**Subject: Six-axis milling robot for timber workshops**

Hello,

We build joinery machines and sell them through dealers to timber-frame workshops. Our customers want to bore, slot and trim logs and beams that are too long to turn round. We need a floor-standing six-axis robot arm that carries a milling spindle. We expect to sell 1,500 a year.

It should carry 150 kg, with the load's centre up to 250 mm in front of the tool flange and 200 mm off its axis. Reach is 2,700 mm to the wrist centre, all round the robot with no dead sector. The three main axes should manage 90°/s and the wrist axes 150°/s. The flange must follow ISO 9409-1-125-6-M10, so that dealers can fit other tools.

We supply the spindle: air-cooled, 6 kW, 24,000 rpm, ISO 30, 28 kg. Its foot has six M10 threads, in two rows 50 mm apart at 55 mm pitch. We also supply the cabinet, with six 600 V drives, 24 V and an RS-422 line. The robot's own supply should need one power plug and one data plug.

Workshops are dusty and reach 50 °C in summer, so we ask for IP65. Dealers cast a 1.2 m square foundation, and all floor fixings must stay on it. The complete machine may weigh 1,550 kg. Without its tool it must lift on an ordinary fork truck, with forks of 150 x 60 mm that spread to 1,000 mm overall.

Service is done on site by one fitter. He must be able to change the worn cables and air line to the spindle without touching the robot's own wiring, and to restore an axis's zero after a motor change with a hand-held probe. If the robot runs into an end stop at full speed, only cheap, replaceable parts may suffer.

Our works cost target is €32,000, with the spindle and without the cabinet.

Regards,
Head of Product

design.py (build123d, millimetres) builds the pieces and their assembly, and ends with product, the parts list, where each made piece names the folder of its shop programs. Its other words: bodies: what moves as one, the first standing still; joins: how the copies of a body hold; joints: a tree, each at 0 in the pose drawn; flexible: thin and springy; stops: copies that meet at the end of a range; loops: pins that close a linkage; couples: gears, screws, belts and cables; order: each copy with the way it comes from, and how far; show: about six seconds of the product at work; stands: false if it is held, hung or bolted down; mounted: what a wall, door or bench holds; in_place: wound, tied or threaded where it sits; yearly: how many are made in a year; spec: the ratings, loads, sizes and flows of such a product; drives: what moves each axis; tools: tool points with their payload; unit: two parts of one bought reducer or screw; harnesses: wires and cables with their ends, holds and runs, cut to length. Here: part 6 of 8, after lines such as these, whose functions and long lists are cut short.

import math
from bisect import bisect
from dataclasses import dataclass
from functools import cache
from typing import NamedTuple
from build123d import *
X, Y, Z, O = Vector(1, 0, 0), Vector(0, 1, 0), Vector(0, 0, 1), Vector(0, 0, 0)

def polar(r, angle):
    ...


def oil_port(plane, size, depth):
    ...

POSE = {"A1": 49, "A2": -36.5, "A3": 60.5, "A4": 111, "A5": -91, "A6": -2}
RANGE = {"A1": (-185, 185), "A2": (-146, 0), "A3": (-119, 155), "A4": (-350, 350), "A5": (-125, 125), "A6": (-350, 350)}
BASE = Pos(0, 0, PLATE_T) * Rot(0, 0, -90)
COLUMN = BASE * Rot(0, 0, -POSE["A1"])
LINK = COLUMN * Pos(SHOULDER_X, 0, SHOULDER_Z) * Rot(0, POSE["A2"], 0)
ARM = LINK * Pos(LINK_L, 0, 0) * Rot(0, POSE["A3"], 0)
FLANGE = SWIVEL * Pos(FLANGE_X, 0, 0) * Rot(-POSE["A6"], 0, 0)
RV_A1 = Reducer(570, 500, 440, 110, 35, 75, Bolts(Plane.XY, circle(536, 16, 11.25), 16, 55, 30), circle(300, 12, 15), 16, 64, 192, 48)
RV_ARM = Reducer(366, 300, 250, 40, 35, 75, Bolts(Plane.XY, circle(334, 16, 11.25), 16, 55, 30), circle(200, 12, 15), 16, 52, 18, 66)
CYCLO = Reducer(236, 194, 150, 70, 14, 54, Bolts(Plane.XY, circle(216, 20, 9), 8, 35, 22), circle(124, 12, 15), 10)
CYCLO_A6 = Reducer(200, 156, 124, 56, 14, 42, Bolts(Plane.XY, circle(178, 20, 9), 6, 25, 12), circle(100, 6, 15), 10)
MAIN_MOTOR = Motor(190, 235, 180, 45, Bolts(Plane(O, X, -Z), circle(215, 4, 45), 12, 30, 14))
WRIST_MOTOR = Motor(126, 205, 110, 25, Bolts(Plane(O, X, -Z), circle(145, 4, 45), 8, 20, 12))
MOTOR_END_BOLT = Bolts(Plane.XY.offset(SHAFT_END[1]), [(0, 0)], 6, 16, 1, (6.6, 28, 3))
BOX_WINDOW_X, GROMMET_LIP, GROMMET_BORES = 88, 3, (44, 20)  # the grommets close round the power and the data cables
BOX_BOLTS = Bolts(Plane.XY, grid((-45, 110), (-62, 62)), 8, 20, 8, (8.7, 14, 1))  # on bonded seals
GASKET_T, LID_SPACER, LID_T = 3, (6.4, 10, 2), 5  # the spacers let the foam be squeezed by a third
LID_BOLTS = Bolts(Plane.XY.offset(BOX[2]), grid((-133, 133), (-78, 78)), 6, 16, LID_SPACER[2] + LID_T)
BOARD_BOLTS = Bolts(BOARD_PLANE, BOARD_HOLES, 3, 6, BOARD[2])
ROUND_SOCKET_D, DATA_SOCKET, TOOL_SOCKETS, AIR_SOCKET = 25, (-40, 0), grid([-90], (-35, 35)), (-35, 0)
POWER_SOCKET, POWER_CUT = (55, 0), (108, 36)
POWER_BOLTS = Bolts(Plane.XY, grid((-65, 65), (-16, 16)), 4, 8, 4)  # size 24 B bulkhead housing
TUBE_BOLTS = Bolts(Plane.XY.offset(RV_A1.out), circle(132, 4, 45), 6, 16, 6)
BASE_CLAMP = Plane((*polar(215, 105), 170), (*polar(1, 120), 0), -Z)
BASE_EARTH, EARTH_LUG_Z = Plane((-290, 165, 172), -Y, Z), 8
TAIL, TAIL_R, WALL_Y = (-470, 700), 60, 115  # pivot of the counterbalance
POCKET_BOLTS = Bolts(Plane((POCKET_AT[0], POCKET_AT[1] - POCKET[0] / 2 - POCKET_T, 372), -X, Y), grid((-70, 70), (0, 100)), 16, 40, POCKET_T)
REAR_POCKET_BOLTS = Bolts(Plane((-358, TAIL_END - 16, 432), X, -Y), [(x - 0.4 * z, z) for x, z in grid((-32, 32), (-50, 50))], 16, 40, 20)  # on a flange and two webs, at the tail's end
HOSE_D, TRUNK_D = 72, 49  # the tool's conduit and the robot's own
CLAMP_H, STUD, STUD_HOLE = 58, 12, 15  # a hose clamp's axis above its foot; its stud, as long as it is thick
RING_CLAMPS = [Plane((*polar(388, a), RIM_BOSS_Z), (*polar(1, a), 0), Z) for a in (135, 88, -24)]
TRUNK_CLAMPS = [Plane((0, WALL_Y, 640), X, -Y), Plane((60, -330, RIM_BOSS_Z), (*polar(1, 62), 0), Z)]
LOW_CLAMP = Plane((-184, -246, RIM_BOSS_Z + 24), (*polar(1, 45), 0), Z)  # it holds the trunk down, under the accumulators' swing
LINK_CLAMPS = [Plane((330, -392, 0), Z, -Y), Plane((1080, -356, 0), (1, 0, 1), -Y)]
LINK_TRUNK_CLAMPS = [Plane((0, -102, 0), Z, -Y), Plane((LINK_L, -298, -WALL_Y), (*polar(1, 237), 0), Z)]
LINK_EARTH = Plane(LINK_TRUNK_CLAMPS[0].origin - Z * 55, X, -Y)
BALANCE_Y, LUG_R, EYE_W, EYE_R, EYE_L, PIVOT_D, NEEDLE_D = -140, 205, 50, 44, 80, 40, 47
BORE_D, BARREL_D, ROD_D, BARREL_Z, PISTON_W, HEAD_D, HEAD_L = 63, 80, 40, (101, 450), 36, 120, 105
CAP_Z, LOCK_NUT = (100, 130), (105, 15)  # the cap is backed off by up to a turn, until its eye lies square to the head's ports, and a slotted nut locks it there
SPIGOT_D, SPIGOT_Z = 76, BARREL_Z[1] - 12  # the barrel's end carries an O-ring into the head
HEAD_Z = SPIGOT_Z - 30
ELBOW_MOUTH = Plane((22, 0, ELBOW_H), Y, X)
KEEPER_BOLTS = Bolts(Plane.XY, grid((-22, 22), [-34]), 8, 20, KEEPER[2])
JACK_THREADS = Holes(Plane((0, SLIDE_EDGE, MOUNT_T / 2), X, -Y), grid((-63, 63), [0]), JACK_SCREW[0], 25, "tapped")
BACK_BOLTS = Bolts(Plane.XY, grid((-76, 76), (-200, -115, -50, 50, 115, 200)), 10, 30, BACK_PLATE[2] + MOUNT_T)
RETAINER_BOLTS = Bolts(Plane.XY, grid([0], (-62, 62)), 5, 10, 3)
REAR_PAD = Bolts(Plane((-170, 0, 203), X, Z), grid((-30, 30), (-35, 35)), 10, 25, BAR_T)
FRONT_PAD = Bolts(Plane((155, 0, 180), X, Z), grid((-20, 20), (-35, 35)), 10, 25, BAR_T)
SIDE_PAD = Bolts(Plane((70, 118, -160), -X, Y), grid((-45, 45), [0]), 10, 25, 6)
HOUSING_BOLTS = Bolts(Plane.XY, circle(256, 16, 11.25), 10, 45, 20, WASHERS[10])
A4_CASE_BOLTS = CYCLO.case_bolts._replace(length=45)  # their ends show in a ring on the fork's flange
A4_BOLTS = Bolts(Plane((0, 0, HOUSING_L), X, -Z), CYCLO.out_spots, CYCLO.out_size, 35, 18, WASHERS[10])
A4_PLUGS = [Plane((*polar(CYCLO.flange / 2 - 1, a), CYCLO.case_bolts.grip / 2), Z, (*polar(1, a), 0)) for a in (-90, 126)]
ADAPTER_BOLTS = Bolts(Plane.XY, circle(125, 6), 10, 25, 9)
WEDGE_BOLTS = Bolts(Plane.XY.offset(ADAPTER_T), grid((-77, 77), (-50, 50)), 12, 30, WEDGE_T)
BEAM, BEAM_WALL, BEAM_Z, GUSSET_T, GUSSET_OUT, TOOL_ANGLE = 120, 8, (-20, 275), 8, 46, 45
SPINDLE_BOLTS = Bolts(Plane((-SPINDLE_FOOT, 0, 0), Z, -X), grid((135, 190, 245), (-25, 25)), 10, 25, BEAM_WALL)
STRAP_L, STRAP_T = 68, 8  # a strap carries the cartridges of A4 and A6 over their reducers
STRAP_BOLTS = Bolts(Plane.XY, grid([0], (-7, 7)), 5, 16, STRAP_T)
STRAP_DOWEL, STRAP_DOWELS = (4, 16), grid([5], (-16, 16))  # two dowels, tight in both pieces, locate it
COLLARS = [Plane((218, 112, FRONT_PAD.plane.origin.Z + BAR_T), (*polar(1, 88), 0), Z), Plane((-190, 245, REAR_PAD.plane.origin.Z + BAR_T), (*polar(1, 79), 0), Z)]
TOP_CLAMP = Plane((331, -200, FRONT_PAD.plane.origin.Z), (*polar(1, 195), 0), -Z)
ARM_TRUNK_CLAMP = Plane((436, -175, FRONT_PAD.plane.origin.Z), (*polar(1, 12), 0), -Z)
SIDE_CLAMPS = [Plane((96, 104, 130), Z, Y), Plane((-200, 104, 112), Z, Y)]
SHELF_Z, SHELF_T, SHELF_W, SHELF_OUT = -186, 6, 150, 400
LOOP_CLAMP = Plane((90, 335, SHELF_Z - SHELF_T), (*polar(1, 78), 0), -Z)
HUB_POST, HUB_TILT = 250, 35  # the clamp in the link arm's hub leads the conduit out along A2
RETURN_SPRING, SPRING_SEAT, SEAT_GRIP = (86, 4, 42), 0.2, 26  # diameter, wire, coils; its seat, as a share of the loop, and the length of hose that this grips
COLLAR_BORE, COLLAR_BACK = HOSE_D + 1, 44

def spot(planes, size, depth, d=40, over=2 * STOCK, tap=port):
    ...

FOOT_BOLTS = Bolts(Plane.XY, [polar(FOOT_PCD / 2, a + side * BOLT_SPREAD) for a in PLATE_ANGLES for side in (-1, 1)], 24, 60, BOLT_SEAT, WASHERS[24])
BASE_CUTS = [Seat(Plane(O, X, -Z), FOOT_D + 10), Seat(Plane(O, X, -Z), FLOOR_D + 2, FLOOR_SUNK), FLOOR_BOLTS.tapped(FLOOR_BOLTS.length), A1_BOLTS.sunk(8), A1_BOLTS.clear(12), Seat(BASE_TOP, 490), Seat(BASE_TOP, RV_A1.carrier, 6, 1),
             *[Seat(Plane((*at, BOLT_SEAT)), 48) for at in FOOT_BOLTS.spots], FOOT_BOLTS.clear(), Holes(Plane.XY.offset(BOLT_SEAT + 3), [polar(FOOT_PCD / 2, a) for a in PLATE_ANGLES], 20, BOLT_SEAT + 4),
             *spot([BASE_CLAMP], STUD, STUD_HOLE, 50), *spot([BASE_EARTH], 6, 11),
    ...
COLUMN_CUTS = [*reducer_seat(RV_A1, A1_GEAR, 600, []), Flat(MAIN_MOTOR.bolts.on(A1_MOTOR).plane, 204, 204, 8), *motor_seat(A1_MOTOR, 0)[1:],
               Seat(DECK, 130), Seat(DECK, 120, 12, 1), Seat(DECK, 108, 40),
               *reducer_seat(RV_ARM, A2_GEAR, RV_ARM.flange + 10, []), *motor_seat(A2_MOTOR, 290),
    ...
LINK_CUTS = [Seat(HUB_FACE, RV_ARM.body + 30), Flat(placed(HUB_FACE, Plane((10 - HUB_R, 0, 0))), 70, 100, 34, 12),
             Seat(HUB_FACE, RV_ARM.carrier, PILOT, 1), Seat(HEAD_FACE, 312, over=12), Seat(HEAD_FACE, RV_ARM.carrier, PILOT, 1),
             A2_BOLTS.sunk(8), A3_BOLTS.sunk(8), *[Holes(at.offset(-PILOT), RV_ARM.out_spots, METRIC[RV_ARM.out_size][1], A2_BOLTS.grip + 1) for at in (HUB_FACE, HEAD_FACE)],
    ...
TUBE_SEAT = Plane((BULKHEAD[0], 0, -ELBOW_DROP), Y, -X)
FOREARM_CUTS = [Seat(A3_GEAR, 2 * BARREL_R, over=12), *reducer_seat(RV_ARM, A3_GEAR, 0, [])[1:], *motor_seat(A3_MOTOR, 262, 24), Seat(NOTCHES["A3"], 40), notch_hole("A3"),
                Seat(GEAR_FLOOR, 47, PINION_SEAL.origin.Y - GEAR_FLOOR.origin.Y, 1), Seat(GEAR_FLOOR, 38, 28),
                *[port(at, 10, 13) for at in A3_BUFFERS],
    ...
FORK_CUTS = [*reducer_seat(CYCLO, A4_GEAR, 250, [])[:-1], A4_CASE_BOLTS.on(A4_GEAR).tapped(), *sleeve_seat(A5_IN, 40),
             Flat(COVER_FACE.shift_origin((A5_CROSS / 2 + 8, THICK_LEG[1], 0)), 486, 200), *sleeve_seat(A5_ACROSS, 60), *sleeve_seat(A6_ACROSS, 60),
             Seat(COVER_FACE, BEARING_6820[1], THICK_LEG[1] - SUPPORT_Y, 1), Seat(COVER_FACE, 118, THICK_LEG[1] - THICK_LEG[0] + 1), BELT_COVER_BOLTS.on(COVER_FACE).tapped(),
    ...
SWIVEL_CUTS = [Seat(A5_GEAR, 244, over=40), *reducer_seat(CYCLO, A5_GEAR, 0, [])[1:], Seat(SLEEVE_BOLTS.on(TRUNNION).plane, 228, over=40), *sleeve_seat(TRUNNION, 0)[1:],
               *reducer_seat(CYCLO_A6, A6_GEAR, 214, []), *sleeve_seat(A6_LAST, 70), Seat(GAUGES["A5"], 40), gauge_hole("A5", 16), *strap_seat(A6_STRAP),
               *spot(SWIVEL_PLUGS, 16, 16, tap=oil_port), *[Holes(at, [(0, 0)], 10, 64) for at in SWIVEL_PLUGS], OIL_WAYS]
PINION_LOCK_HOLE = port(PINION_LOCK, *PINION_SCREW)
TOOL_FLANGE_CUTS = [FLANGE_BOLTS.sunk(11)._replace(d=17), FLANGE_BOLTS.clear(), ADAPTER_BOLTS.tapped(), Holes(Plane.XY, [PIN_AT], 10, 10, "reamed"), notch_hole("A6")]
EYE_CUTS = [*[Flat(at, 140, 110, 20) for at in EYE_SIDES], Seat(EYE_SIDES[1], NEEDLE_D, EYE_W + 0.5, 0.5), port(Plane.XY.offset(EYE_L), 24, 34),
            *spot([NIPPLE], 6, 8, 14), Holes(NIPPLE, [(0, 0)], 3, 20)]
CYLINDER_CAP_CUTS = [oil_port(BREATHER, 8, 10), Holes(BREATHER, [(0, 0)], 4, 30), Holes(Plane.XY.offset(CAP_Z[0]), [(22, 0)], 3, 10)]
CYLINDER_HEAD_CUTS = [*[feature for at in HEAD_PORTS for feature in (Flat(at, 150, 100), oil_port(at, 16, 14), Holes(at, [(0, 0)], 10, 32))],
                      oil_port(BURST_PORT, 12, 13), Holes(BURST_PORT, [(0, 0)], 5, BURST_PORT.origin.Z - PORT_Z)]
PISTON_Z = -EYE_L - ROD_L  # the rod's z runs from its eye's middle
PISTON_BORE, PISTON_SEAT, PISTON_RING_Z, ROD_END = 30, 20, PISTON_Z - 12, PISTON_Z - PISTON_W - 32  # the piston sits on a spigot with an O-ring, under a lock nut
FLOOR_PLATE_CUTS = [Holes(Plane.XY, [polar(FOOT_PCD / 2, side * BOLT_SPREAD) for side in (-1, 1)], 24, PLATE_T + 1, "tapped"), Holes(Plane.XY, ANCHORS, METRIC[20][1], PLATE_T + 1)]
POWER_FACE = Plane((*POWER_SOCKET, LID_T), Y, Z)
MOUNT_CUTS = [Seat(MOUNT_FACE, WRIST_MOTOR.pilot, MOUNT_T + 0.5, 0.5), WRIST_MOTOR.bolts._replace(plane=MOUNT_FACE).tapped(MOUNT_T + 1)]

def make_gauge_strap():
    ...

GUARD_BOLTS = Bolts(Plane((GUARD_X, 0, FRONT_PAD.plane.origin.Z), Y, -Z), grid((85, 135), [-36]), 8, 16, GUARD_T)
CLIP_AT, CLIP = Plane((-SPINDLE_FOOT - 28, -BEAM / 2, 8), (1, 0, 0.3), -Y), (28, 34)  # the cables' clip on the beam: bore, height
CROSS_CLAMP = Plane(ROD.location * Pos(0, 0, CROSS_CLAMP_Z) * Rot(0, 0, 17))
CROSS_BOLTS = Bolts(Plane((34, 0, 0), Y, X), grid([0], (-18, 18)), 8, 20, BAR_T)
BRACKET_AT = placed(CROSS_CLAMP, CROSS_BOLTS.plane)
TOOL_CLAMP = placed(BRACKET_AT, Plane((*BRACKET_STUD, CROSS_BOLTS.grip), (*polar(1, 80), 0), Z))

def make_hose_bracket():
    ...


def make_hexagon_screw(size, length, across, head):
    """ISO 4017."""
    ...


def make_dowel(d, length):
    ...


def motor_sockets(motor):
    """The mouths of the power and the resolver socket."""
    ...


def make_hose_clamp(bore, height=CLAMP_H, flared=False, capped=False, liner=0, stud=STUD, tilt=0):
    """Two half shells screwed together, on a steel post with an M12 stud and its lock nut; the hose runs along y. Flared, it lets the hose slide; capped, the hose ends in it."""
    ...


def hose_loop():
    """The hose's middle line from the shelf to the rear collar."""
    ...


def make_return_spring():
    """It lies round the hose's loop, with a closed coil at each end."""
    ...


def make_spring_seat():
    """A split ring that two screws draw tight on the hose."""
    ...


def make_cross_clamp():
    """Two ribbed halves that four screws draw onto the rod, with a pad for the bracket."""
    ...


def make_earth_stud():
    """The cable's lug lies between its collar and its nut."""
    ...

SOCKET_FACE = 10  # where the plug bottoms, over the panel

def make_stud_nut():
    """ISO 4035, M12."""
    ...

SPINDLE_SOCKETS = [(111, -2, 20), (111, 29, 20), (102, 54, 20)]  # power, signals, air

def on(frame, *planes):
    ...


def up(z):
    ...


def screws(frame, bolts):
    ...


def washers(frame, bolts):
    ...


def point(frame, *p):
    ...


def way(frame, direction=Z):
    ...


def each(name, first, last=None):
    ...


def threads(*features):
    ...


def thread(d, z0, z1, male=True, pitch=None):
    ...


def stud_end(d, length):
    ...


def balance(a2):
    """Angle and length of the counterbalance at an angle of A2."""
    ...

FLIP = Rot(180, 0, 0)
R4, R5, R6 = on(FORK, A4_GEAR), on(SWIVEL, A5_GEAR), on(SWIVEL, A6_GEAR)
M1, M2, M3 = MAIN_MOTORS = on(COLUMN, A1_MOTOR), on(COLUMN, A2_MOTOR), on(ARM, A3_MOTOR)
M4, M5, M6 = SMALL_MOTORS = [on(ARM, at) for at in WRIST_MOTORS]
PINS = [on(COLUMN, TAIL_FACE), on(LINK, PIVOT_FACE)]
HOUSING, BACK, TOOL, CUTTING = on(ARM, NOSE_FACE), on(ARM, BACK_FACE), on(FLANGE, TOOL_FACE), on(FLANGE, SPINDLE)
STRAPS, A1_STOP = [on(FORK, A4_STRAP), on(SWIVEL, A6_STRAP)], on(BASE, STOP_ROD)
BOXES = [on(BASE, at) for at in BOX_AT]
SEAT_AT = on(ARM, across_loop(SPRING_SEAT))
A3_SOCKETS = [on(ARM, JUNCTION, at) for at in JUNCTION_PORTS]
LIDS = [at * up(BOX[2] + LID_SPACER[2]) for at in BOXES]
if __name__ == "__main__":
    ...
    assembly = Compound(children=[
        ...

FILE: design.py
        *[at * make_gauge_strap() for at in STRAPS],  # Gauge strap
        *[at * Pos(*spot, STRAP_T - STRAP_DOWEL[1]) * make_dowel(*STRAP_DOWEL) for at in STRAPS for spot in STRAP_DOWELS],  # Strap dowel
        *[screw for at in STRAPS for screw in screws(at, STRAP_BOLTS)],  # Strap screw
        *screws(R4, A4_CASE_BOLTS),  # A4 case screw
        *washers(HOUSING, A4_BOLTS),  # A4 output washer
        *screws(HOUSING, A4_BOLTS),  # A4 output screw
        *washers(HOUSING, HOUSING_BOLTS),  # Wrist housing washer
        *screws(HOUSING, HOUSING_BOLTS),  # Wrist housing screw
        *screws(on(ARM, TUBE_SEAT), RETAINER_BOLTS),  # Retainer screw
        *screws(BACK, BACK_BOLTS),  # Back plate screw
        *screws(M4, WRIST_MOTOR.bolts),  # Wrist motor screw
        *screws(M5, WRIST_MOTOR.bolts),  # Wrist motor screw
        *screws(M6, WRIST_MOTOR.bolts),  # Wrist motor screw
        *screws(PINS[0], KEEPER_BOLTS),  # Keeper screw
        *screws(PINS[1], KEEPER_BOLTS),  # Keeper screw
        *[on(COLUMN, at) * make_hose_clamp(HOSE_D, capped=True) for at in RING_CLAMPS[:1]],  # Hose end clamp
        *[on(COLUMN, at) * make_hose_clamp(HOSE_D) for at in RING_CLAMPS[1:]],  # Hose clamp
        *[on(COLUMN, at) * make_hose_clamp(TRUNK_D, WALL_Y) for at in TRUNK_CLAMPS],  # Tall harness clamp
        *[on(LINK, at) * make_hose_clamp(HOSE_D) for at in LINK_CLAMPS[:1]],  # Hose clamp
        *[on(LINK, at) * make_earth_stud() for at in [LINK_EARTH]],  # Earth stud
        *[on(LINK, at) * make_hose_clamp(TRUNK_D, HUB_POST, tilt=HUB_TILT) for at in LINK_TRUNK_CLAMPS[:1]],  # Hub clamp
        *[on(LINK, at) * make_hose_clamp(TRUNK_D, WALL_Y) for at in LINK_TRUNK_CLAMPS[1:]],  # Tall harness clamp
        *[on(LINK, at) * make_hose_clamp(TRUNK_D) for at in LINK_CLAMPS[1:]],  # Harness clamp
        *screws(COLUMN, POCKET_BOLTS),  # Pocket screw
        *screws(COLUMN, REAR_POCKET_BOLTS),  # Pocket screw
        *screws(ARM, REAR_PAD),  # Bracket screw
        *screws(ARM, GUARD_BOLTS),  # Guard screw
        *screws(ARM, FRONT_PAD),  # Bracket screw
        *screws(ARM, SIDE_PAD),  # Bracket screw
        *[on(ARM, at) * make_hose_clamp(HOSE_D, capped=True, liner=TRUNK_D) for at in [TOP_CLAMP]],  # Elbow end clamp
        *[on(ARM, at) * make_hose_clamp(HOSE_D, capped=True) for at in [LOOP_CLAMP]],  # Hose end clamp
        on(ARM, LOOP_CLAMP) * up(-SHELF_T) * FLIP * make_stud_nut(),  # Stud nut-1
        *[on(ARM, at) * make_hose_clamp(COLLAR_BORE, flared=True) for at in COLLARS],  # Flared collar

        ARM * make_return_spring(),  # Return spring-1
        SEAT_AT * make_spring_seat(),  # Spring seat-1
        *[on(ARM, at) * make_hose_clamp(TRUNK_D) for at in [ARM_TRUNK_CLAMP, *SIDE_CLAMPS]],  # Harness clamp
        on(COLUMN, LOW_CLAMP) * make_hose_clamp(TRUNK_D),  # Harness clamp-6
        *screws(TOOL, ADAPTER_BOLTS),  # Adapter screw
        *screws(CUTTING, SPINDLE_BOLTS),  # Spindle screw
        *screws(TOOL, WEDGE_BOLTS),  # Wedge screw
        on(FLANGE, CROSS_CLAMP) * make_cross_clamp(),  # Cross clamp-1
        on(FLANGE, BRACKET_AT) * make_hose_bracket(),  # Hose bracket-1
        *screws(on(FLANGE, CROSS_CLAMP), CROSS_BOLTS),  # Cross clamp screw
        *[on(FLANGE, at) * make_hose_clamp(HOSE_D, capped=True) for at in [TOOL_CLAMP]],  # Hose end clamp
        *[on(CUTTING, at) * make_hose_clamp(*CLIP, stud=BEAM_WALL + 7) for at in [CLIP_AT]],  # Cable clip
        on(CUTTING, CLIP_AT) * up(-BEAM_WALL) * FLIP * make_stud_nut(),  # Stud nut-2
        *[seal for at in BOXES for seal in washers(at, BOX_BOLTS)],  # Box screw seal
        *screws(BOXES[0], BOX_BOLTS),  # Box screw
        *screws(BOXES[1], BOX_BOLTS),  # Box screw
        *screws(BOXES[1], BOARD_BOLTS),  # Board screw
        *screws(on(LIDS[0], POWER_FACE), POWER_BOLTS),  # Socket screw
        *screws(BOXES[0], LID_BOLTS),  # Lid screw
        *screws(BOXES[1], LID_BOLTS),  # Lid screw
        *washers(BASE, FOOT_BOLTS),  # Foot washer
        *[BASE * at * up(FOOT_BOLTS.washer[2]) * make_hexagon_screw(FOOT_BOLTS.size, FOOT_BOLTS.length, 36, 15) for at in FOOT_BOLTS.places()],  # Foot bolt
    ])


# Wiring. All supplies come from the control cabinet, which is left out; its stop circuit cuts the drivers and drops the brakes.
#   600 V link, six servo drivers: power socket > motor cables > A1 to A3 (14 A, 4 mm2) and A4 to A6 (8 A, 2.5 mm2)
#   24 V 6 A brake output: power socket > a pair in each motor cable > the six brakes (1 A each)
#   24 V 0.3 A and RS-422: data socket > resolver board > six resolver cables > each motor's resolver and thermistor
#   380 V 14 A spindle inverter: first tool socket > orange cable > plug at A3 > spindle
#   24 V 1 A tool supply: second tool socket > grey cable > plug at A3 > the spindle's fan, tool sensors and thermal switch
#   earth: the power socket's frame > a stud on the base, a stud on the link arm; column and forearm by the cores to their motors, the wrist by the core to the spindle
#   6 bar: air coupling > black hose > coupling at A3 > the spindle's tool release

def socket(copy, frame, at, out, by="M23", **more):
    return {"on": copy, "by": by, "at": point(frame, *at), "out": way(frame, out), **more}


def clamp(copy, frame, plane, height=CLAMP_H, shift=0, tilt=0):
    return {"by": copy, "at": point(on(frame, plane), 0, shift, height), "along": way(on(frame, plane, Rot(tilt, 0, 0)), Y)}


def led(frame, *points):
    return [point(frame, *p) for p in points]


def motor_cable(k):
    size, d, amps = (4, 13, 14) if k <= 3 else (2.5, 11, 8)
    cores = [("U", "black", amps), ("V", "brown", amps), ("W", "grey", amps), ("PE", "green-yellow", 0), ("BRAKE+", "red 0.5 mm2", 1), ("BRAKE-", "blue 0.5 mm2", 1)]
    return {"kind": f"6x{size} screened robot cable 1000 V", "d": d, "from": "power", "to": f"motor {k}",
            "cores": [[f"A{k} {net}", str(6 * (k - 1) + pin), str(pin), colour, load] for pin, (net, colour, load) in enumerate(cores, 1)]}


def cable(kind, d, start, end, nets, amps, colours=("white", "brown", "green", "yellow", "grey", "pink", "blue", "red")):
    return {"kind": kind, "d": d, "from": start, "to": end, "cores": [[net, str(pin), str(pin), colour, amps * (net != "PE")] for pin, (net, colour) in enumerate(zip(nets, colours), 1)]}


def tool_cables(start, end):
    return [cable("4x4 screened robot cable 1000 V orange", 16, f"{start} power", f"{end} power", ["U", "V", "W", "PE"], 14, ("black", "brown", "grey", "green-yellow")),
            cable("8x0.5 screened robot cable grey", 11, f"{start} signals", f"{end} signals", ["TOOL 24V", "TOOL 0V", "FAN", "CLAMPED", "RELEASED", "STILL", "HOT", "HOT RETURN"], 1),
            {"kind": "PU hose 8x6 black", "d": 8, "from": f"{start} air", "to": f"{end} air"}]


MOTORS = [(f"{size} motor housing-{k}", motor, frame) for size, motor, frames in (("Main", MAIN_MOTOR, MAIN_MOTORS), ("Wrist", WRIST_MOTOR, SMALL_MOTORS)) for k, frame in enumerate(frames, 1)]
PLUG_EXITS = {1: -Z, 4: Z, 5: Z, 6: Z}  # these motors have angled plugs
TOOL_LINES = {"power": "M23 4", "signals": "M23 8", "air": "fitting"}
TRUNK, HOSE = "conduit 37", "conduit 54"
# The slack that winds round the wrist hangs beside the forearm. With this hose and tool fitted, the controller keeps A4 to A6 from their combined ends, where the hose would kink
WRIST_BIGHT = [(370, 145, 220), (470, 200, 105), (590, 280, -90), (680, 330, -250), (780, 375, -360), (865, 410, -335), (875, 440, -210), (905, 435, -60)]
A1_SPIRAL = [(100, 270, 80), (255, 175, 45), (310, 0, 38), (245, -185, 38), (80, -280, 38), (-80, -230, 40), (-95, -105, 70), (-25, -20, 165), (0, 0, 330)]
HARNESSES = [{
    "name": "Cable set", "after": "Board screw-6",
    "ends": {
        "power": socket("Power lid-1", LIDS[0], (*POWER_SOCKET, LID_T - 14), -Z, "heavy-duty 38", drawn="Power socket-1", amps=16),
        **{name: socket(f"Earth stud-{k}", frame, (0, 0, EARTH_LUG_Z), X, "ring M6", row=way(frame)) for k, (name, frame) in enumerate((("base earth", on(BASE, BASE_EARTH)), ("link earth", on(LINK, LINK_EARTH))), 1)},
        "tool power": socket("Power lid-1", LIDS[0], (*TOOL_SOCKETS[0], LID_T - 18), -Z, "M23 4", drawn="Round socket-1"),
        "tool signals": socket("Power lid-1", LIDS[0], (*TOOL_SOCKETS[1], LID_T - 18), -Z, "M23 8", drawn="Round socket-2"),
        "tool air": socket("Air coupling-1", LIDS[0], (*AIR_SOCKET, LID_T - 18), -Z, "fitting"),
        **{f"board {k}": {"board": "Resolver board-1", "ref": f"J{k}", "keyed": "numbered sleeves"} for k in range(1, 7)},
        **{f"{name} {k}": socket(copy, frame, at, X, by, keyed="length of the branch", **({"exit": way(frame, PLUG_EXITS[k])} if k in PLUG_EXITS else {}))
           for k, (copy, motor, frame) in enumerate(MOTORS, 1) for name, by, at in zip(("motor", "resolver"), ("M23 6", "M23 8"), motor_sockets(motor))},
        "A3 power": socket("Junction plate-1", A3_SOCKETS[0], (0, 0, -18), -Z, "M23 4", drawn="Round socket-4"),
        "A3 signals": socket("Junction plate-1", A3_SOCKETS[1], (0, 0, -18), -Z, "M23 8", drawn="Round socket-5"),
        "A3 air": socket("Air coupling-2", A3_SOCKETS[2], (0, 0, -18), -Z, "fitting"),
    },
    "holds": {
        **{f"{name.lower()} entry": {"by": f"{name} grommet-1", "at": point(at, BOX_WINDOW_X, 0, 6), "along": way(at), "after": "Lid screw-8"}
           for name, at in zip(("Power", "Data"), BOXES)},  # the cables' slack is drawn out through the grommets as the lids go on
        "base": clamp("Harness clamp-1", BASE, BASE_CLAMP),
        "axis": clamp("Tall harness clamp-1", COLUMN, TRUNK_CLAMPS[0], WALL_Y),
        "low": clamp("Harness clamp-6", COLUMN, LOW_CLAMP),
        "rim": clamp("Tall harness clamp-2", COLUMN, TRUNK_CLAMPS[1], WALL_Y),
        "hub": clamp("Hub clamp-1", LINK, LINK_TRUNK_CLAMPS[0], HUB_POST, tilt=HUB_TILT),
        "head": clamp("Tall harness clamp-3", LINK, LINK_TRUNK_CLAMPS[1], WALL_Y),
        **{f"arm {k}": clamp(f"Harness clamp-{k + 2}", ARM, at) for k, at in enumerate([ARM_TRUNK_CLAMP, *SIDE_CLAMPS], 1)},
        **{f"hose {k}": clamp(f"Hose clamp-{k}", frame, at) for k, (frame, at) in enumerate(zip((COLUMN, COLUMN, LINK), RING_CLAMPS[1:] + LINK_CLAMPS), 1)},
        "hose 4": clamp("Harness clamp-2", LINK, LINK_CLAMPS[1]),
        "elbow": clamp("Elbow end clamp-1", ARM, TOP_CLAMP),
        "hose end 1": clamp("Hose end clamp-1", COLUMN, RING_CLAMPS[0]),
    },
    "runs": [
        {"via": ["power", 168, "power entry", 430, *led(BASE, (-300, 66, 185), (-220, 105, 140)), "base"], "cover": "ties"},
        *[[end, length, "power entry"] for end, length in (("tool power", 275), ("tool signals", 290), ("tool air", 240))],
        *[[f"board {k}", length, *led(BOXES[1], (35, 0, 115)), "data entry"] for k, length in enumerate((315, 285, 265, 330, 300, 275), 1)],
        {"via": ["data entry", 505, *led(BASE, (-300, -40, 180), (-220, 50, 125)), "base"], "cover": "ties"},
        ["power entry", 195, *led(BASE, (-325, 85, 225)), "base earth"],
        ["hub", 315, *led(LINK, (60, -270, -45), (65, -170, -55)), "link earth"],
        # A1's 185 degrees each way are taken up by a loose spiral in the base, and come to 100 degrees a metre
        {"via": ["base", 1850, *led(BASE, *A1_SPIRAL), "axis"], "cover": "braid"},
        *[["axis", length, *led(COLUMN, (-40, y / 2, 770), (-160, y, 830), (-285, y, 770)), f"{name} 1"] for name, y, length in (("motor", 20, 560), ("resolver", -20, 590))],
        *[["axis", 730, *led(COLUMN, (-30, 50, 840), (-50, 170, 900), (0, 290, 820)), f"{name} 2"] for name in ("motor", "resolver")],
        {"via": ["axis", 965, *led(COLUMN, (-140, 60, 790), (-285, 78, 690), (-290, 65, 560), (-283, -10, 480), (-258, -110, 442), (-226, -190, 430)), "low", 273, "rim"], "cover": TRUNK},
        {"via": ["rim", 820, *led(COLUMN, (210, -440, 460), (230, -580, 490), (170, -560, 590), (235, -450, 665)), "hub"], "cover": TRUNK},
        {"via": ["hub", 1280, *led(LINK, (130, -305, 0), (300, -300, 0), (700, -296, 0), (1050, -290, 0), (1180, -268, 0)), "head"], "cover": TRUNK},
        {"via": ["head", 970, *led(ARM, (70, -420, 70), (230, -500, 60), (400, -450, 70), (460, -310, 110)), "arm 1"], "cover": TRUNK},
        {"via": ["arm 1", 520, *led(ARM, (365, -70, 128), (285, 15, 138), (222, 95, 138)), "arm 2", 300, "arm 3"], "cover": TRUNK},
        *[["arm 3", 345, *led(ARM, (-310, 235, 55)), f"{name} 3"] for name in ("motor", "resolver")],
        *[["arm 3", length, f"{name} {k}"] for k, lengths in ((4, (265, 265)), (5, (455, 490)), (6, (325, 350))) for name, length in zip(("motor", "resolver"), lengths)],
        ["axis", 960, *led(COLUMN, (-90, 60, 810), (-240, 165, 790), (-380, 245, 600), (-370, 230, 440)), "hose end 1"],
        {"via": ["hose end 1", 322, "hose 1", 780, *led(COLUMN, *[(*polar(385, a), 385) for a in (60, 32, 4)]), "hose 2"], "cover": HOSE},
        {"via": ["hose 2", 1200, *led(COLUMN, (310, -350, 350), (310, -540, 320), (340, -630, 500), (420, -560, 750)), "hose 3"], "cover": HOSE},
        {"via": ["hose 3", 785, *led(LINK, (900, -420, 70)), "hose 4", 1150, *led(ARM, (30, -440, -200), (150, -470, -370), (330, -450, -370), (410, -400, -170), (385, -350, 20)), "elbow"], "cover": TRUNK},
        *[["elbow", length, *led(ARM, (285, -80, 135), (225, 10, 125), (215, 100, 95)), f"A3 {name}"] for name, length in zip(TOOL_LINES, (545, 540, 525))],
    ],
    "wires": [["PE", f"power.{pin}", f"{end}.1", "4 mm2 green-yellow flex"] for pin, end in ((37, "base earth"), (38, "link earth"))],
    "cables": [
        *[motor_cable(k) for k in range(1, 7)],
        *[cable("8x0.25 screened twisted-pair robot cable", 6.8, f"board {k}", f"resolver {k}", ["EXC+", "EXC-", f"COS{k}", "MID", f"SIN{k}", "MID", f"KTY{k}", "GND"], 0.05) for k in range(1, 7)],
        *tool_cables("tool", "A3"),
    ],
}, {
    "name": "Hose package",
    "ends": {
        **{f"A3 {name}": socket(copy, at, (0, 0, SOCKET_FACE), Z, by) for (name, by), copy, at in zip(TOOL_LINES.items(), [*each("Round socket", 4, 5), "Air coupling-2"], A3_SOCKETS)},
        **{f"spindle {name}": socket("Spindle terminal box-1", CUTTING, at, -Z, by) for (name, by), at in zip(TOOL_LINES.items(), SPINDLE_SOCKETS)},
    },
    "holds": {
        "hose end 2": clamp("Hose end clamp-2", ARM, LOOP_CLAMP),
        "spring seat": {"by": "Spring seat-1", "at": point(SEAT_AT, 0, 0, -SEAT_GRIP / 2), "along": way(SEAT_AT)},
        **{f"collar {k}": clamp(f"Flared collar-{k}", ARM, at, shift=COLLAR_BACK / 2) for k, at in enumerate(COLLARS, 1)},
        "hose end 3": clamp("Hose end clamp-3", FLANGE, TOOL_CLAMP),
        "clip": clamp("Cable clip-1", CUTTING, CLIP_AT, CLIP[1]),
    },
    "runs": [
        *[[f"A3 {name}", length, "hose end 2"] for name, length in zip(TOOL_LINES, (275, 295, 365))],
        {"via": ["hose end 2", round(SPRING_SEAT * hose_loop().length) + 19 - SEAT_GRIP / 2, *led(ARM, *[hose_loop() @ (k / 16) for k in (1, 2)]), "spring seat",
                 round((1 - SPRING_SEAT) * hose_loop().length) + (SEAT_GRIP + COLLAR_BACK) / 2, *led(ARM, *[hose_loop() @ (k / 16) for k in range(4, 16)]), "collar 2"], "cover": HOSE},
        {"via": ["collar 2", 444, "collar 1", 1560, *led(ARM, *WRIST_BIGHT), "hose end 3"], "cover": HOSE},
        ["hose end 3", 315, *led(CUTTING, (-105, -200, 115), (-95, -120, 80)), "clip"],
        *[["clip", length, *led(CUTTING, (-45, -85, -90), (15, -62, -165), (95, 0, -160)), f"spindle {name}"] for name, length in (("power", 405), ("signals", 415), ("air", 470))],
    ],
    "cables": tool_cables("A3", "spindle"),
}, {
    "name": "Data lead", "after": "Board screw-6",
    "ends": {"board": {"board": "Resolver board-1", "ref": "J7"}, "data": socket("Data lid-1", LIDS[1], (*DATA_SOCKET, LID_T - 18), -Z, "M23 6", drawn="Round socket-3")},
    "runs": [{"via": ["board", 200, "data"], "cover": "twisted"}],
    "wires": [[net, f"board.{pin}", f"data.{pin}", f"AWG22 {colour}", 0.3] for pin, (net, colour) in enumerate(zip(("+24V", "GND", "TX+", "TX-", "RX+", "RX-"), ("red", "black", "white", "brown", "green", "yellow")), 1)],
}]

MAIN_AXES = [("A1", "base", "case", "A1", 0), ("A2", "link arm", "carrier", "Arm", 0), ("A3", "link arm", "case", "Arm", 1)]  # the carrier's body, the reducer's output, its size and copy
DISC_RATIO = {"A1": -RV_A1.pins, "A2": -RV_ARM.pins, "A3": RV_ARM.pins}
STROKE = [balance(a2)[1] - balance(POSE["A2"])[1] for a2 in (-93.5, RANGE["A2"][1])]
MILLING = [((-1.1, -2.1, 3.3, 0.9, 1.3, -0.6), 0.6),  # plunge into the end of a log
           ((3.3, -8.9, 14.5, 7.7, -0.5, 0.4), 1.1),  # mill across it
           ((6.7, -4.7, 3.9, 3.4, -6, 1.1), 0.5),  # withdraw
           ((-45, -75, 48, -45, 35, 50), 1.6),  # rise and swing round
           ((-76, -33, 44, -22, 24, 41), 1.2),  # come down to the next joint
           ((-83, -10, 8, -27, 26, 38), 1.2)]  # mill along it

product = {
    "name": "Six-axis industrial robot, 150 kg, with milling spindle",
    "yearly": 1500,
    "stands": False,
    "mounted": [*each("Floor plate", 4), *each("Floor anchor", 12)],
    "pieces": {
        "Floor plate": {"folder": "floor_plate", "material": "mild steel S235", "finish": "zinc steel", "threads": threads(*FLOOR_PLATE_CUTS)},
        "Floor anchor": {"bought": "bonded floor anchor M20 with washer and nut", "finish": "zinc steel", "grams": 260},
        "Base": {"folder": "base", "material": "ductile iron", "finish": "#f0701e paint", "threads": threads(*BASE_CUTS)},
        "Base cover": {"folder": "base_cover", "material": "ABS", "finish": "#3c3a37 plastic"},
        "Base cover washer": {"bought": "ISO7089 M6", "finish": "zinc steel"},
        "Base cover screw": {"bought": "ISO4762 M6x12", "finish": "zinc steel"},
        "Base floor": {"folder": "base_floor", "material": "galvanised steel DX51D", "finish": "zinc steel"},
        "Base floor screw": {"bought": "ISO4762 M5x12", "finish": "zinc steel"},
        "Drain O-ring": {"bought": "O-ring 20 x 2, FKM", "finish": "black rubber", "material": "rubber FKM", "grams": 0.4},
        "Stop rod": {"folder": "stop_rod", "material": "alloy steel 42CrMo4", "finish": "blackened steel"},
        "Stop dog": {"folder": "stop_dog", "material": "steel C45", "finish": "blackened steel"},
        "Ring buffer": {"bought": "polyurethane ring buffer 35 x 46 x 8, 90 Shore A", "finish": "black rubber", "material": "TPU", "grams": 7},
        "Crush sleeve": {"folder": "crush_sleeve", "material": "mild steel S235", "finish": "zinc steel"},
        "Column": {"folder": "column", "material": "ductile iron", "finish": "#f0701e paint", "threads": threads(*COLUMN_CUTS)},
        "Link arm": {"folder": "link_arm", "material": "aluminium A356", "finish": "#f0701e paint", "threads": threads(*LINK_CUTS)},
        "Forearm": {"folder": "forearm", "material": "aluminium A356", "finish": "#f0701e paint", "threads": threads(*FOREARM_CUTS)},
        "Wrist housing": {"folder": "wrist_housing", "material": "aluminium A356", "finish": "#f0701e paint"},
        "Fork": {"folder": "fork", "material": "aluminium A356", "finish": "#f0701e paint", "threads": threads(*FORK_CUTS)},
        "Swivel housing": {"folder": "swivel_housing", "material": "aluminium A356", "finish": "#f0701e paint", "threads": threads(*SWIVEL_CUTS)},
        "Tool flange": {"folder": "tool_flange", "material": "alloy steel 42CrMo4", "finish": "blackened steel", "threads": threads(*TOOL_FLANGE_CUTS)},
        "Belt cover": {"folder": "belt_cover", "material": "aluminium A356", "finish": "#f0701e paint"},
        "Wrist cap": {"folder": "wrist_cap", "material": "aluminium 6061-T6", "finish": "#2b2d33 paint"},
        "Centring bush": {"folder": "centring_bush", "material": "steel C45", "finish": "steel"},
        "A1 reducer case": {"bought": "hollow cycloidal reducer, size 500C, 4900 N m", "finish": "blackened steel", "grams": 27000},
        "A1 reducer carrier": {"bought": "hollow cycloidal reducer, size 500C, 4900 N m", "finish": "steel", "grams": 60000, "threads": threads(RV_A1.out_bolts(0, 0).tapped(26), TUBE_BOLTS.tapped())},
        "A1 reducer crank": {"bought": "hollow cycloidal reducer, size 500C, 4900 N m", "finish": "steel", "grams": 1300},
        "A1 reducer disc": {"bought": "hollow cycloidal reducer, size 500C, 4900 N m", "finish": "steel", "grams": 15500},
        "A1 main bearing inner": {"bought": "hollow cycloidal reducer, size 500C, 4900 N m", "finish": "steel", "grams": 2750},
        "A1 main bearing outer": {"bought": "hollow cycloidal reducer, size 500C, 4900 N m", "finish": "steel", "grams": 2750},
        "A1 reducer seal": {"bought": "hollow cycloidal reducer, size 500C, 4900 N m", "finish": "black rubber", "material": "rubber FKM", "grams": 600},
        "Arm reducer case": {"bought": "cycloidal reducer 192:1, size 450E, 4400 N m", "finish": "blackened steel", "grams": 15800},
        "Arm reducer carrier": {"bought": "cycloidal reducer 192:1, size 450E, 4400 N m", "finish": "steel", "grams": 20000, "threads": threads(RV_ARM.out_bolts(0, 0).tapped(26))},
        "Arm reducer crank": {"bought": "cycloidal reducer 192:1, size 450E, 4400 N m", "finish": "steel", "grams": 1700},
        "Arm reducer disc": {"bought": "cycloidal reducer 192:1, size 450E, 4400 N m", "finish": "steel", "grams": 5500},
        "Arm main bearing inner": {"bought": "cycloidal reducer 192:1, size 450E, 4400 N m", "finish": "steel", "grams": 1600},
        "Arm main bearing outer": {"bought": "cycloidal reducer 192:1, size 450E, 4400 N m", "finish": "steel", "grams": 1600},
        "Arm reducer seal": {"bought": "cycloidal reducer 192:1, size 450E, 4400 N m", "finish": "black rubber", "material": "rubber FKM", "grams": 350},
        "Cable tube": {"folder": "cable_tube", "material": "structural steel S355", "finish": "steel"},
        "Centre gear": {"folder": "centre_gear", "material": "case-hardening steel 16MnCr5", "finish": "steel"},
        "Bearing 6820 inner": {"bought": "deep-groove ball bearing 6820-2RS, 100 x 125 x 13", "finish": "steel", "grams": 140},
        "Bearing 6820 outer": {"bought": "deep-groove ball bearing 6820-2RS, 100 x 125 x 13", "finish": "steel", "grams": 170},
        "Circlip 100": {"bought": "shaft circlip DIN 471 100 x 3", "finish": "blackened steel", "material": "spring steel", "grams": 50, "flexible": True},
        "Cable tube seal": {"bought": "rotary shaft seal 100 x 120 x 12, FKM", "finish": "black rubber", "material": "rubber FKM", "grams": 70},
        "Cable tube O-ring": {"bought": "O-ring 106 x 2.5, FKM", "finish": "black rubber", "material": "rubber FKM", "grams": 3},
        "A1 case O-ring": {"bought": "O-ring 500 x 2, FKM", "finish": "black rubber", "material": "rubber FKM", "grams": 9},
        "Arm case O-ring": {"bought": "O-ring 300 x 2, FKM", "finish": "black rubber", "material": "rubber FKM", "grams": 6},
        "Wrist case O-ring": {"bought": "O-ring 194 x 2, FKM", "finish": "black rubber", "material": "rubber FKM", "grams": 4},
        "A6 case O-ring": {"bought": "O-ring 156 x 2, FKM", "finish": "black rubber", "material": "rubber FKM", "grams": 3},
        "Motor O-ring": {"bought": "O-ring 176 x 2, FKM", "finish": "black rubber", "material": "rubber FKM", "grams": 3},
        "Main motor housing": {"bought": "AC servo motor 600 V 14 A, 27 N m, 5 kW, with shaft seal, 24 V brake, resolver and thermistor", "finish": "black paint", "grams": 7500},
        "Main motor stator": {"bought": "AC servo motor 600 V 14 A, 27 N m, 5 kW, with shaft seal, 24 V brake, resolver and thermistor", "finish": "copper", "grams": 9500},
        "Main motor rotor": {"bought": "AC servo motor 600 V 14 A, 27 N m, 5 kW, with shaft seal, 24 V brake, resolver and thermistor", "finish": "steel", "grams": 6000, "threads": threads(PINION_LOCK_HOLE)},
        "Main motor brake": {"bought": "AC servo motor 600 V 14 A, 27 N m, 5 kW, with shaft seal, 24 V brake, resolver and thermistor", "finish": "blackened steel", "grams": 2700},
        "Main motor resolver": {"bought": "AC servo motor 600 V 14 A, 27 N m, 5 kW, with shaft seal, 24 V brake, resolver and thermistor", "finish": "brass", "grams": 300},
        "Wrist motor housing": {"bought": "AC servo motor 600 V 8 A, 11 N m, 2.5 kW, with 24 V brake, resolver and thermistor", "finish": "black paint", "grams": 3200},
        "Wrist motor stator": {"bought": "AC servo motor 600 V 8 A, 11 N m, 2.5 kW, with 24 V brake, resolver and thermistor", "finish": "copper", "grams": 4000},
        "Wrist motor rotor": {"bought": "AC servo motor 600 V 8 A, 11 N m, 2.5 kW, with 24 V brake, resolver and thermistor", "finish": "steel", "grams": 2400, "threads": threads(MOTOR_END_BOLT.tapped())},
        "Wrist motor brake": {"bought": "AC servo motor 600 V 8 A, 11 N m, 2.5 kW, with 24 V brake, resolver and thermistor", "finish": "blackened steel", "grams": 1200},
        "Wrist motor resolver": {"bought": "AC servo motor 600 V 8 A, 11 N m, 2.5 kW, with 24 V brake, resolver and thermistor", "finish": "brass", "grams": 200},
        "Pinion": {"folder": "pinion", "material": "case-hardening steel 16MnCr5", "finish": "steel"},
        "Long pinion": {"folder": "long_pinion", "material": "case-hardening steel 16MnCr5", "finish": "steel"},
        "Pinion key": {"bought": "parallel key DIN6885 A 8 x 7 x 32", "finish": "steel", "grams": 13},
        "Pinion set screw": {"bought": "ISO4026 M8x8", "finish": "blackened steel"},
        "Pinion seal": {"bought": "rotary shaft seal 32 x 47 x 7, FKM", "finish": "black rubber", "material": "rubber FKM", "grams": 14},
        "A4 reducer case": {"bought": "cycloidal reducer 119:1, 1100 N m", "finish": "#f0701e paint", "grams": 5600, "threads": threads(*spot(A4_PLUGS, 10, 11, tap=oil_port))},
        "A4 input seal": {"bought": "cycloidal reducer 119:1, 1100 N m", "finish": "black rubber", "material": "rubber FKM", "grams": 8},
        "A4 oil plug": {"bought": "magnetic oil plug M10 x 1 with sealing ring", "finish": "#f0701e paint", "grams": 13, "threads": stud_end(10, 7.5)},
        "A5 reducer case": {"bought": "cycloidal reducer 119:1, 1100 N m", "finish": "#f0701e paint", "grams": 5600},
        "Wrist reducer output": {"bought": "cycloidal reducer 119:1, 1100 N m", "finish": "steel", "grams": 5200, "threads": threads(CYCLO.out_bolts(0, 0).tapped(21))},
        "A4 reducer input": {"bought": "cycloidal reducer 119:1, 1100 N m", "finish": "steel", "grams": 900},
        "Wrist output bearing inner": {"bought": "cycloidal reducer 119:1, 1100 N m", "finish": "steel", "grams": 450},
        "Wrist output bearing outer": {"bought": "cycloidal reducer 119:1, 1100 N m", "finish": "steel", "grams": 450},
        "Wrist reducer seal": {"bought": "cycloidal reducer 119:1, 1100 N m", "finish": "black rubber", "material": "rubber FKM", "grams": 60},
        "A5 reducer input": {"bought": "cycloidal reducer 119:1, 1100 N m", "finish": "steel", "grams": 1100},
        "A6 reducer case": {"bought": "cycloidal reducer 89:1, 700 N m", "finish": "#f0701e paint", "grams": 3400},
        "A6 reducer output": {"bought": "cycloidal reducer 89:1, 700 N m", "finish": "steel", "grams": 3000, "threads": threads(CYCLO_A6.out_bolts(0, 0).tapped(21))},
        "A6 reducer input": {"bought": "cycloidal reducer 89:1, 700 N m", "finish": "steel", "grams": 450},
        "A6 output bearing inner": {"bought": "cycloidal reducer 89:1, 700 N m", "finish": "steel", "grams": 300},
        "A6 output bearing outer": {"bought": "cycloidal reducer 89:1, 700 N m", "finish": "steel", "grams": 300},
        "A6 reducer seal": {"bought": "cycloidal reducer 89:1, 700 N m", "finish": "black rubber", "material": "rubber FKM", "grams": 60},
        "Bearing sleeve": {"folder": "bearing_sleeve", "material": "steel C45", "finish": "steel"},
        "Hollow bevel shaft": {"folder": "hollow_bevel_shaft", "material": "case-hardening steel 16MnCr5", "finish": "steel"},
        "Solid bevel shaft": {"folder": "solid_bevel_shaft", "material": "case-hardening steel 16MnCr5", "finish": "steel"},
        "Bearing 6907 inner": {"bought": "deep-groove ball bearing 6907, 35 x 55 x 10", "finish": "steel", "grams": 34},
        "Bearing 6907 outer": {"bought": "deep-groove ball bearing 6907, 35 x 55 x 10", "finish": "steel", "grams": 41},
        "Bearing 6207 inner": {"bought": "deep-groove ball bearing 6207-2RS, 35 x 72 x 17", "finish": "steel", "grams": 130},
        "Bearing 6207 outer": {"bought": "deep-groove ball bearing 6207-2RS, 35 x 72 x 17", "finish": "steel", "grams": 160},
        "Sleeve seal": {"bought": "rotary shaft seal 35 x 50 x 7, FKM", "finish": "black rubber", "material": "rubber FKM", "grams": 15},
        "Sleeve shim": {"folder": "sleeve_shim", "material": "steel DC01", "finish": "steel"},
        "Circlip 35": {"bought": "shaft circlip DIN 471 35 x 1.5", "finish": "blackened steel", "material": "spring steel", "grams": 4, "flexible": True},
        "Input bevel shaft": {"folder": "input_bevel_shaft", "material": "case-hardening steel 16MnCr5", "finish": "steel"},
        "A5 shaft": {"folder": "a5_shaft", "material": "case-hardening steel 16MnCr5", "finish": "steel"},
        "Left mitre gear": {"bought": "ground spiral mitre gear, module 3, 20 teeth, 35 degrees left hand, case-hardened, bore 30 P7, keyed", "finish": "steel", "grams": 195},
        "Right mitre gear": {"bought": "ground spiral mitre gear, module 3, 20 teeth, 35 degrees right hand, case-hardened, bore 30 P7, keyed", "finish": "steel", "grams": 195},
        "Gear key": {"bought": "low parallel key DIN6885-3 A 6 x 4 x 14", "finish": "steel", "grams": 2.4},
        "Gear ring": {"bought": "shaft snap ring SW 30 x 1.5", "finish": "blackened steel", "material": "spring steel", "grams": 2.5, "flexible": True},
        "Wrist key": {"bought": "parallel key DIN6885 A 6 x 6 x 14", "finish": "steel", "grams": 4},
        "Long wrist key": {"bought": "parallel key DIN6885 A 6 x 6 x 22", "finish": "steel", "grams": 6},
        "A5 end key": {"bought": "parallel key DIN6885 A 5 x 5 x 20", "finish": "steel", "grams": 4},
        "Needle bearing 20": {"bought": "drawn cup needle bearing HK2012, 20 x 26 x 12", "finish": "steel", "grams": 14},
        "Inner shaft seal": {"bought": "sealing ring G 20 x 26 x 4, FKM", "finish": "black rubber", "material": "rubber FKM", "grams": 2},
        "Cross shaft cap": {"bought": "sealing end cap 26 x 6.5, NBR on steel", "finish": "black rubber", "material": "rubber NBR", "grams": 5},
        "Bush cap": {"bought": "sealing end cap 52 x 7, NBR on steel", "finish": "black rubber", "material": "rubber NBR", "grams": 18},
        "A5 shaft washer": {"bought": "large washer DIN 9021, 8.4 x 24 x 2", "finish": "steel", "grams": 6},
        "A5 shaft screw": {"bought": "ISO4762 M8x16", "finish": "blackened steel"},
        "Thrust bearing": {"bought": "needle thrust bearing AXK2035 with two AS2035 washers, 20 x 35 x 4", "finish": "steel", "grams": 16},
        "Bearing 6802 inner": {"bought": "deep-groove ball bearing 6802-2RS, 15 x 24 x 5", "finish": "steel", "grams": 3},
        "Bearing 6802 outer": {"bought": "deep-groove ball bearing 6802-2RS, 15 x 24 x 5", "finish": "steel", "grams": 4},
        "A6 cross pulley": {"bought": "steel timing pulley AT5, 50 teeth, 20 mm belt, no flanges, bore 35 P7, keyed", "finish": "blackened steel", "grams": 750},
        "A6 shaft pulley": {"bought": "steel timing pulley AT5, 50 teeth, 20 mm belt, two flanges, bore 35 P7, keyed", "finish": "blackened steel", "grams": 790},
        "A5 cross pulley": {"bought": "steel timing pulley AT5, 58 teeth, 20 mm belt, no flanges, long hub, bore 35 P7, keyed", "finish": "blackened steel", "grams": 1360},
        "A5 shaft pulley": {"bought": "steel timing pulley AT5, 58 teeth, 20 mm belt, two flanges, bore 18 P7, keyed", "finish": "blackened steel", "grams": 1260},
        "A6 belt": {"bought": "timing belt AT5, 20 wide, endless, 630 long, steel cords", "finish": "black rubber", "material": "TPU", "grams": 44, "flexible": True},
        "A5 belt": {"bought": "timing belt AT5, 20 wide, endless, 900 long, steel cords", "finish": "black rubber", "material": "TPU", "grams": 63, "flexible": True},
        "A6 idler eccentric": {"bought": "belt tension roller 52 x 22 on ball bearing and eccentric", "finish": "steel", "grams": 150},
        "A5 idler eccentric": {"bought": "belt tension roller 52 x 22 on ball bearing and eccentric", "finish": "steel", "grams": 185},
        "Idler roller": {"bought": "belt tension roller 52 x 22 on ball bearing and eccentric", "finish": "steel", "grams": 110},
        "A4 drive tube": {"folder": "a4_drive_tube", "material": "structural steel S355", "finish": "steel"},
        "A5 drive tube": {"folder": "a5_drive_tube", "material": "structural steel S355", "finish": "steel"},
        "A6 drive tube": {"folder": "a6_drive_tube", "material": "structural steel S355", "finish": "steel"},
        "Motor hub": {"folder": "motor_hub", "material": "alloy steel 42CrMo4", "finish": "steel"},
        "Spline hub": {"folder": "spline_hub", "material": "alloy steel 42CrMo4", "finish": "steel"},
        "Bearing 6811 inner": {"bought": "deep-groove ball bearing 6811-2RS, 55 x 72 x 9", "finish": "steel", "grams": 37},
        "Bearing 6811 outer": {"bought": "deep-groove ball bearing 6811-2RS, 55 x 72 x 9", "finish": "steel", "grams": 46},
        "Bearing 6908 inner": {"bought": "deep-groove ball bearing 6908-2RS, 40 x 62 x 12", "finish": "steel", "grams": 50},
        "Bearing 6908 outer": {"bought": "deep-groove ball bearing 6908-2RS, 40 x 62 x 12", "finish": "steel", "grams": 62},
        "Bearing flange": {"folder": "bearing_flange", "material": "steel C45", "finish": "steel"},
        "A4 tube pulley": {"bought": "timing pulley AT5, 60 teeth, 20 mm belt, two flanges, bore 55 U7, keyed", "finish": "aluminium", "grams": 330},
        "A5 tube pulley": {"bought": "timing pulley AT5, 60 teeth, 20 mm belt, two flanges, bore 40 U7, keyed", "finish": "aluminium", "grams": 410},
        "Motor pulley": {"bought": "timing pulley AT5, 60 teeth, 20 mm belt, no flanges, long hub, bore 20 P7, counterbored, keyed", "finish": "aluminium", "grams": 490},
        "Short motor pulley": {"bought": "timing pulley AT5, 60 teeth, 20 mm belt, no flanges, bore 20 P7, keyed", "finish": "aluminium", "grams": 480},
        "Motor pulley washer": {"bought": "shaft end washer 6.6 x 28 x 3", "finish": "blackened steel", "grams": 14},
        "Motor pulley screw": {"bought": "ISO4762 M6x16", "finish": "blackened steel"},
        "Motor belt": {"bought": "timing belt AT5, 20 wide, endless, 630 long, steel cords", "finish": "black rubber", "material": "TPU", "grams": 44, "flexible": True},
        "Bearing retainer": {"folder": "bearing_retainer", "material": "mild steel S235", "finish": "zinc steel"},
        "Back plate": {"folder": "back_plate", "material": "mild steel S235", "finish": "#f0701e paint"},
        "Motor mount": {"folder": "motor_mount", "material": "mild steel S235", "finish": "#f0701e paint", "threads": threads(*MOUNT_CUTS)},
        "Motor slide": {"folder": "motor_slide", "material": "mild steel S235", "finish": "#f0701e paint", "threads": threads(*MOUNT_CUTS, JACK_THREADS)},
        "Jack screw": {"bought": "ISO4017 M5x30", "finish": "zinc steel"},
        "Window cover": {"folder": "window_cover", "material": "mild steel S235", "finish": "#f0701e paint"},
        "Window screw": {"bought": "ISO4762 M5x12", "finish": "blackened steel"},
        "Cylinder eye": {"folder": "cylinder_eye", "material": "alloy steel 42CrMo4", "finish": "black paint", "threads": threads(*EYE_CUTS)},
        "Needle bearing 40": {"bought": "drawn cup needle bearing HK4020, 40 x 47 x 20", "finish": "steel", "grams": 50},
        "Pivot seal": {"bought": "sealing ring G 40 x 47 x 4, NBR", "finish": "black rubber", "material": "rubber NBR", "grams": 4},
        "Thrust washer": {"bought": "bronze thrust washer 40 x 62 x 3", "finish": "brass", "grams": 46},
        "Grease nipple": {"bought": "grease nipple DIN 71412 A M6", "finish": "zinc steel", "grams": 3, "threads": thread(6, 0, -5.5)},
        "Cylinder cap": {"folder": "cylinder_cap", "material": "alloy steel 42CrMo4", "finish": "black paint", "threads": thread(24, EYE_L - 30, EYE_L - 6) + thread(BARREL_D, CAP_Z[0] + 6, CAP_Z[1], False, 2) + threads(*CYLINDER_CAP_CUTS)},
        "Cylinder barrel": {"folder": "cylinder_barrel", "material": "structural steel S355", "finish": "black paint", "threads": thread(BARREL_D, BARREL_Z[0], CAP_Z[1] + LOCK_NUT[1] + 5, True, 2) + thread(BARREL_D, HEAD_Z - 2, SPIGOT_Z, True, 2)},
        "Barrel nut": {"bought": "slotted lock nut DIN 981 KM 16, M80 x 2", "finish": "blackened steel", "grams": 400, "threads": thread(BARREL_D, 0, LOCK_NUT[1], False, 2)},
        "Cylinder head": {"folder": "cylinder_head", "material": "ductile iron", "finish": "black paint", "threads": threads(*CYLINDER_HEAD_CUTS) + thread(BARREL_D, HEAD_Z, SPIGOT_Z - 6, False, 2)},
        "Piston rod": {"folder": "piston_rod", "material": "alloy steel 42CrMo4", "finish": "chrome", "threads": thread(24, ROD_END, PISTON_Z - PISTON_SEAT - 6) + thread(24, 6 - EYE_L, 30 - EYE_L)},
        "Piston": {"folder": "piston", "material": "ductile iron", "finish": "steel"},
        "Piston O-ring": {"bought": "O-ring 26 x 2.5, FKM, 90 Shore", "finish": "black rubber", "material": "rubber FKM", "grams": 1},
        "Piston nut": {"bought": "ISO7040 M24", "finish": "steel"},
        "Piston seal": {"bought": "piston seal 63 x 55 x 6, NBR, 400 bar", "finish": "black rubber", "material": "rubber NBR", "grams": 6},
        "Rod seal": {"bought": "rod seal 40 x 48 x 6, NBR, 400 bar", "finish": "black rubber", "material": "rubber NBR", "grams": 4},
        "Rod wiper": {"bought": "rod wiper 40 x 46 x 4, NBR", "finish": "black rubber", "material": "rubber NBR", "grams": 2},
        "Barrel O-ring": {"bought": "O-ring 72 x 2.5, FKM", "finish": "black rubber", "material": "rubber FKM", "grams": 2},
        "Breather": {"bought": "sintered breather plug M8 x 1", "finish": "brass", "grams": 8, "threads": stud_end(8, 8)},
        "Elbow fitting": {"bought": "adjustable hydraulic elbow M16 x 1.5 with lock nut, 400 bar", "finish": "zinc steel", "grams": 330, "threads": stud_end(16, 12) + threads(oil_port(ELBOW_MOUTH, 16, 16))},
        "Accumulator": {"bought": "diaphragm accumulator 0.95 l, M16 x 1.5, 350 bar", "finish": "black paint", "grams": 4100, "threads": stud_end(16, 12)},
        "Pressure gauge": {"bought": "back-entry pressure gauge 63 mm, M16 x 1.5, 400 bar", "finish": "stainless steel", "grams": 220, "threads": stud_end(16, 12)},

        "Filling valve": {"bought": "filling coupling M16 x 1.5 with cap, 630 bar", "finish": "zinc steel", "grams": 70, "threads": stud_end(16, 12)},
        "Bursting disc": {"bought": "bursting disc plug M12 x 1.5 with sealing ring, 330 bar", "finish": "stainless steel", "grams": 28, "threads": stud_end(12, 10)},
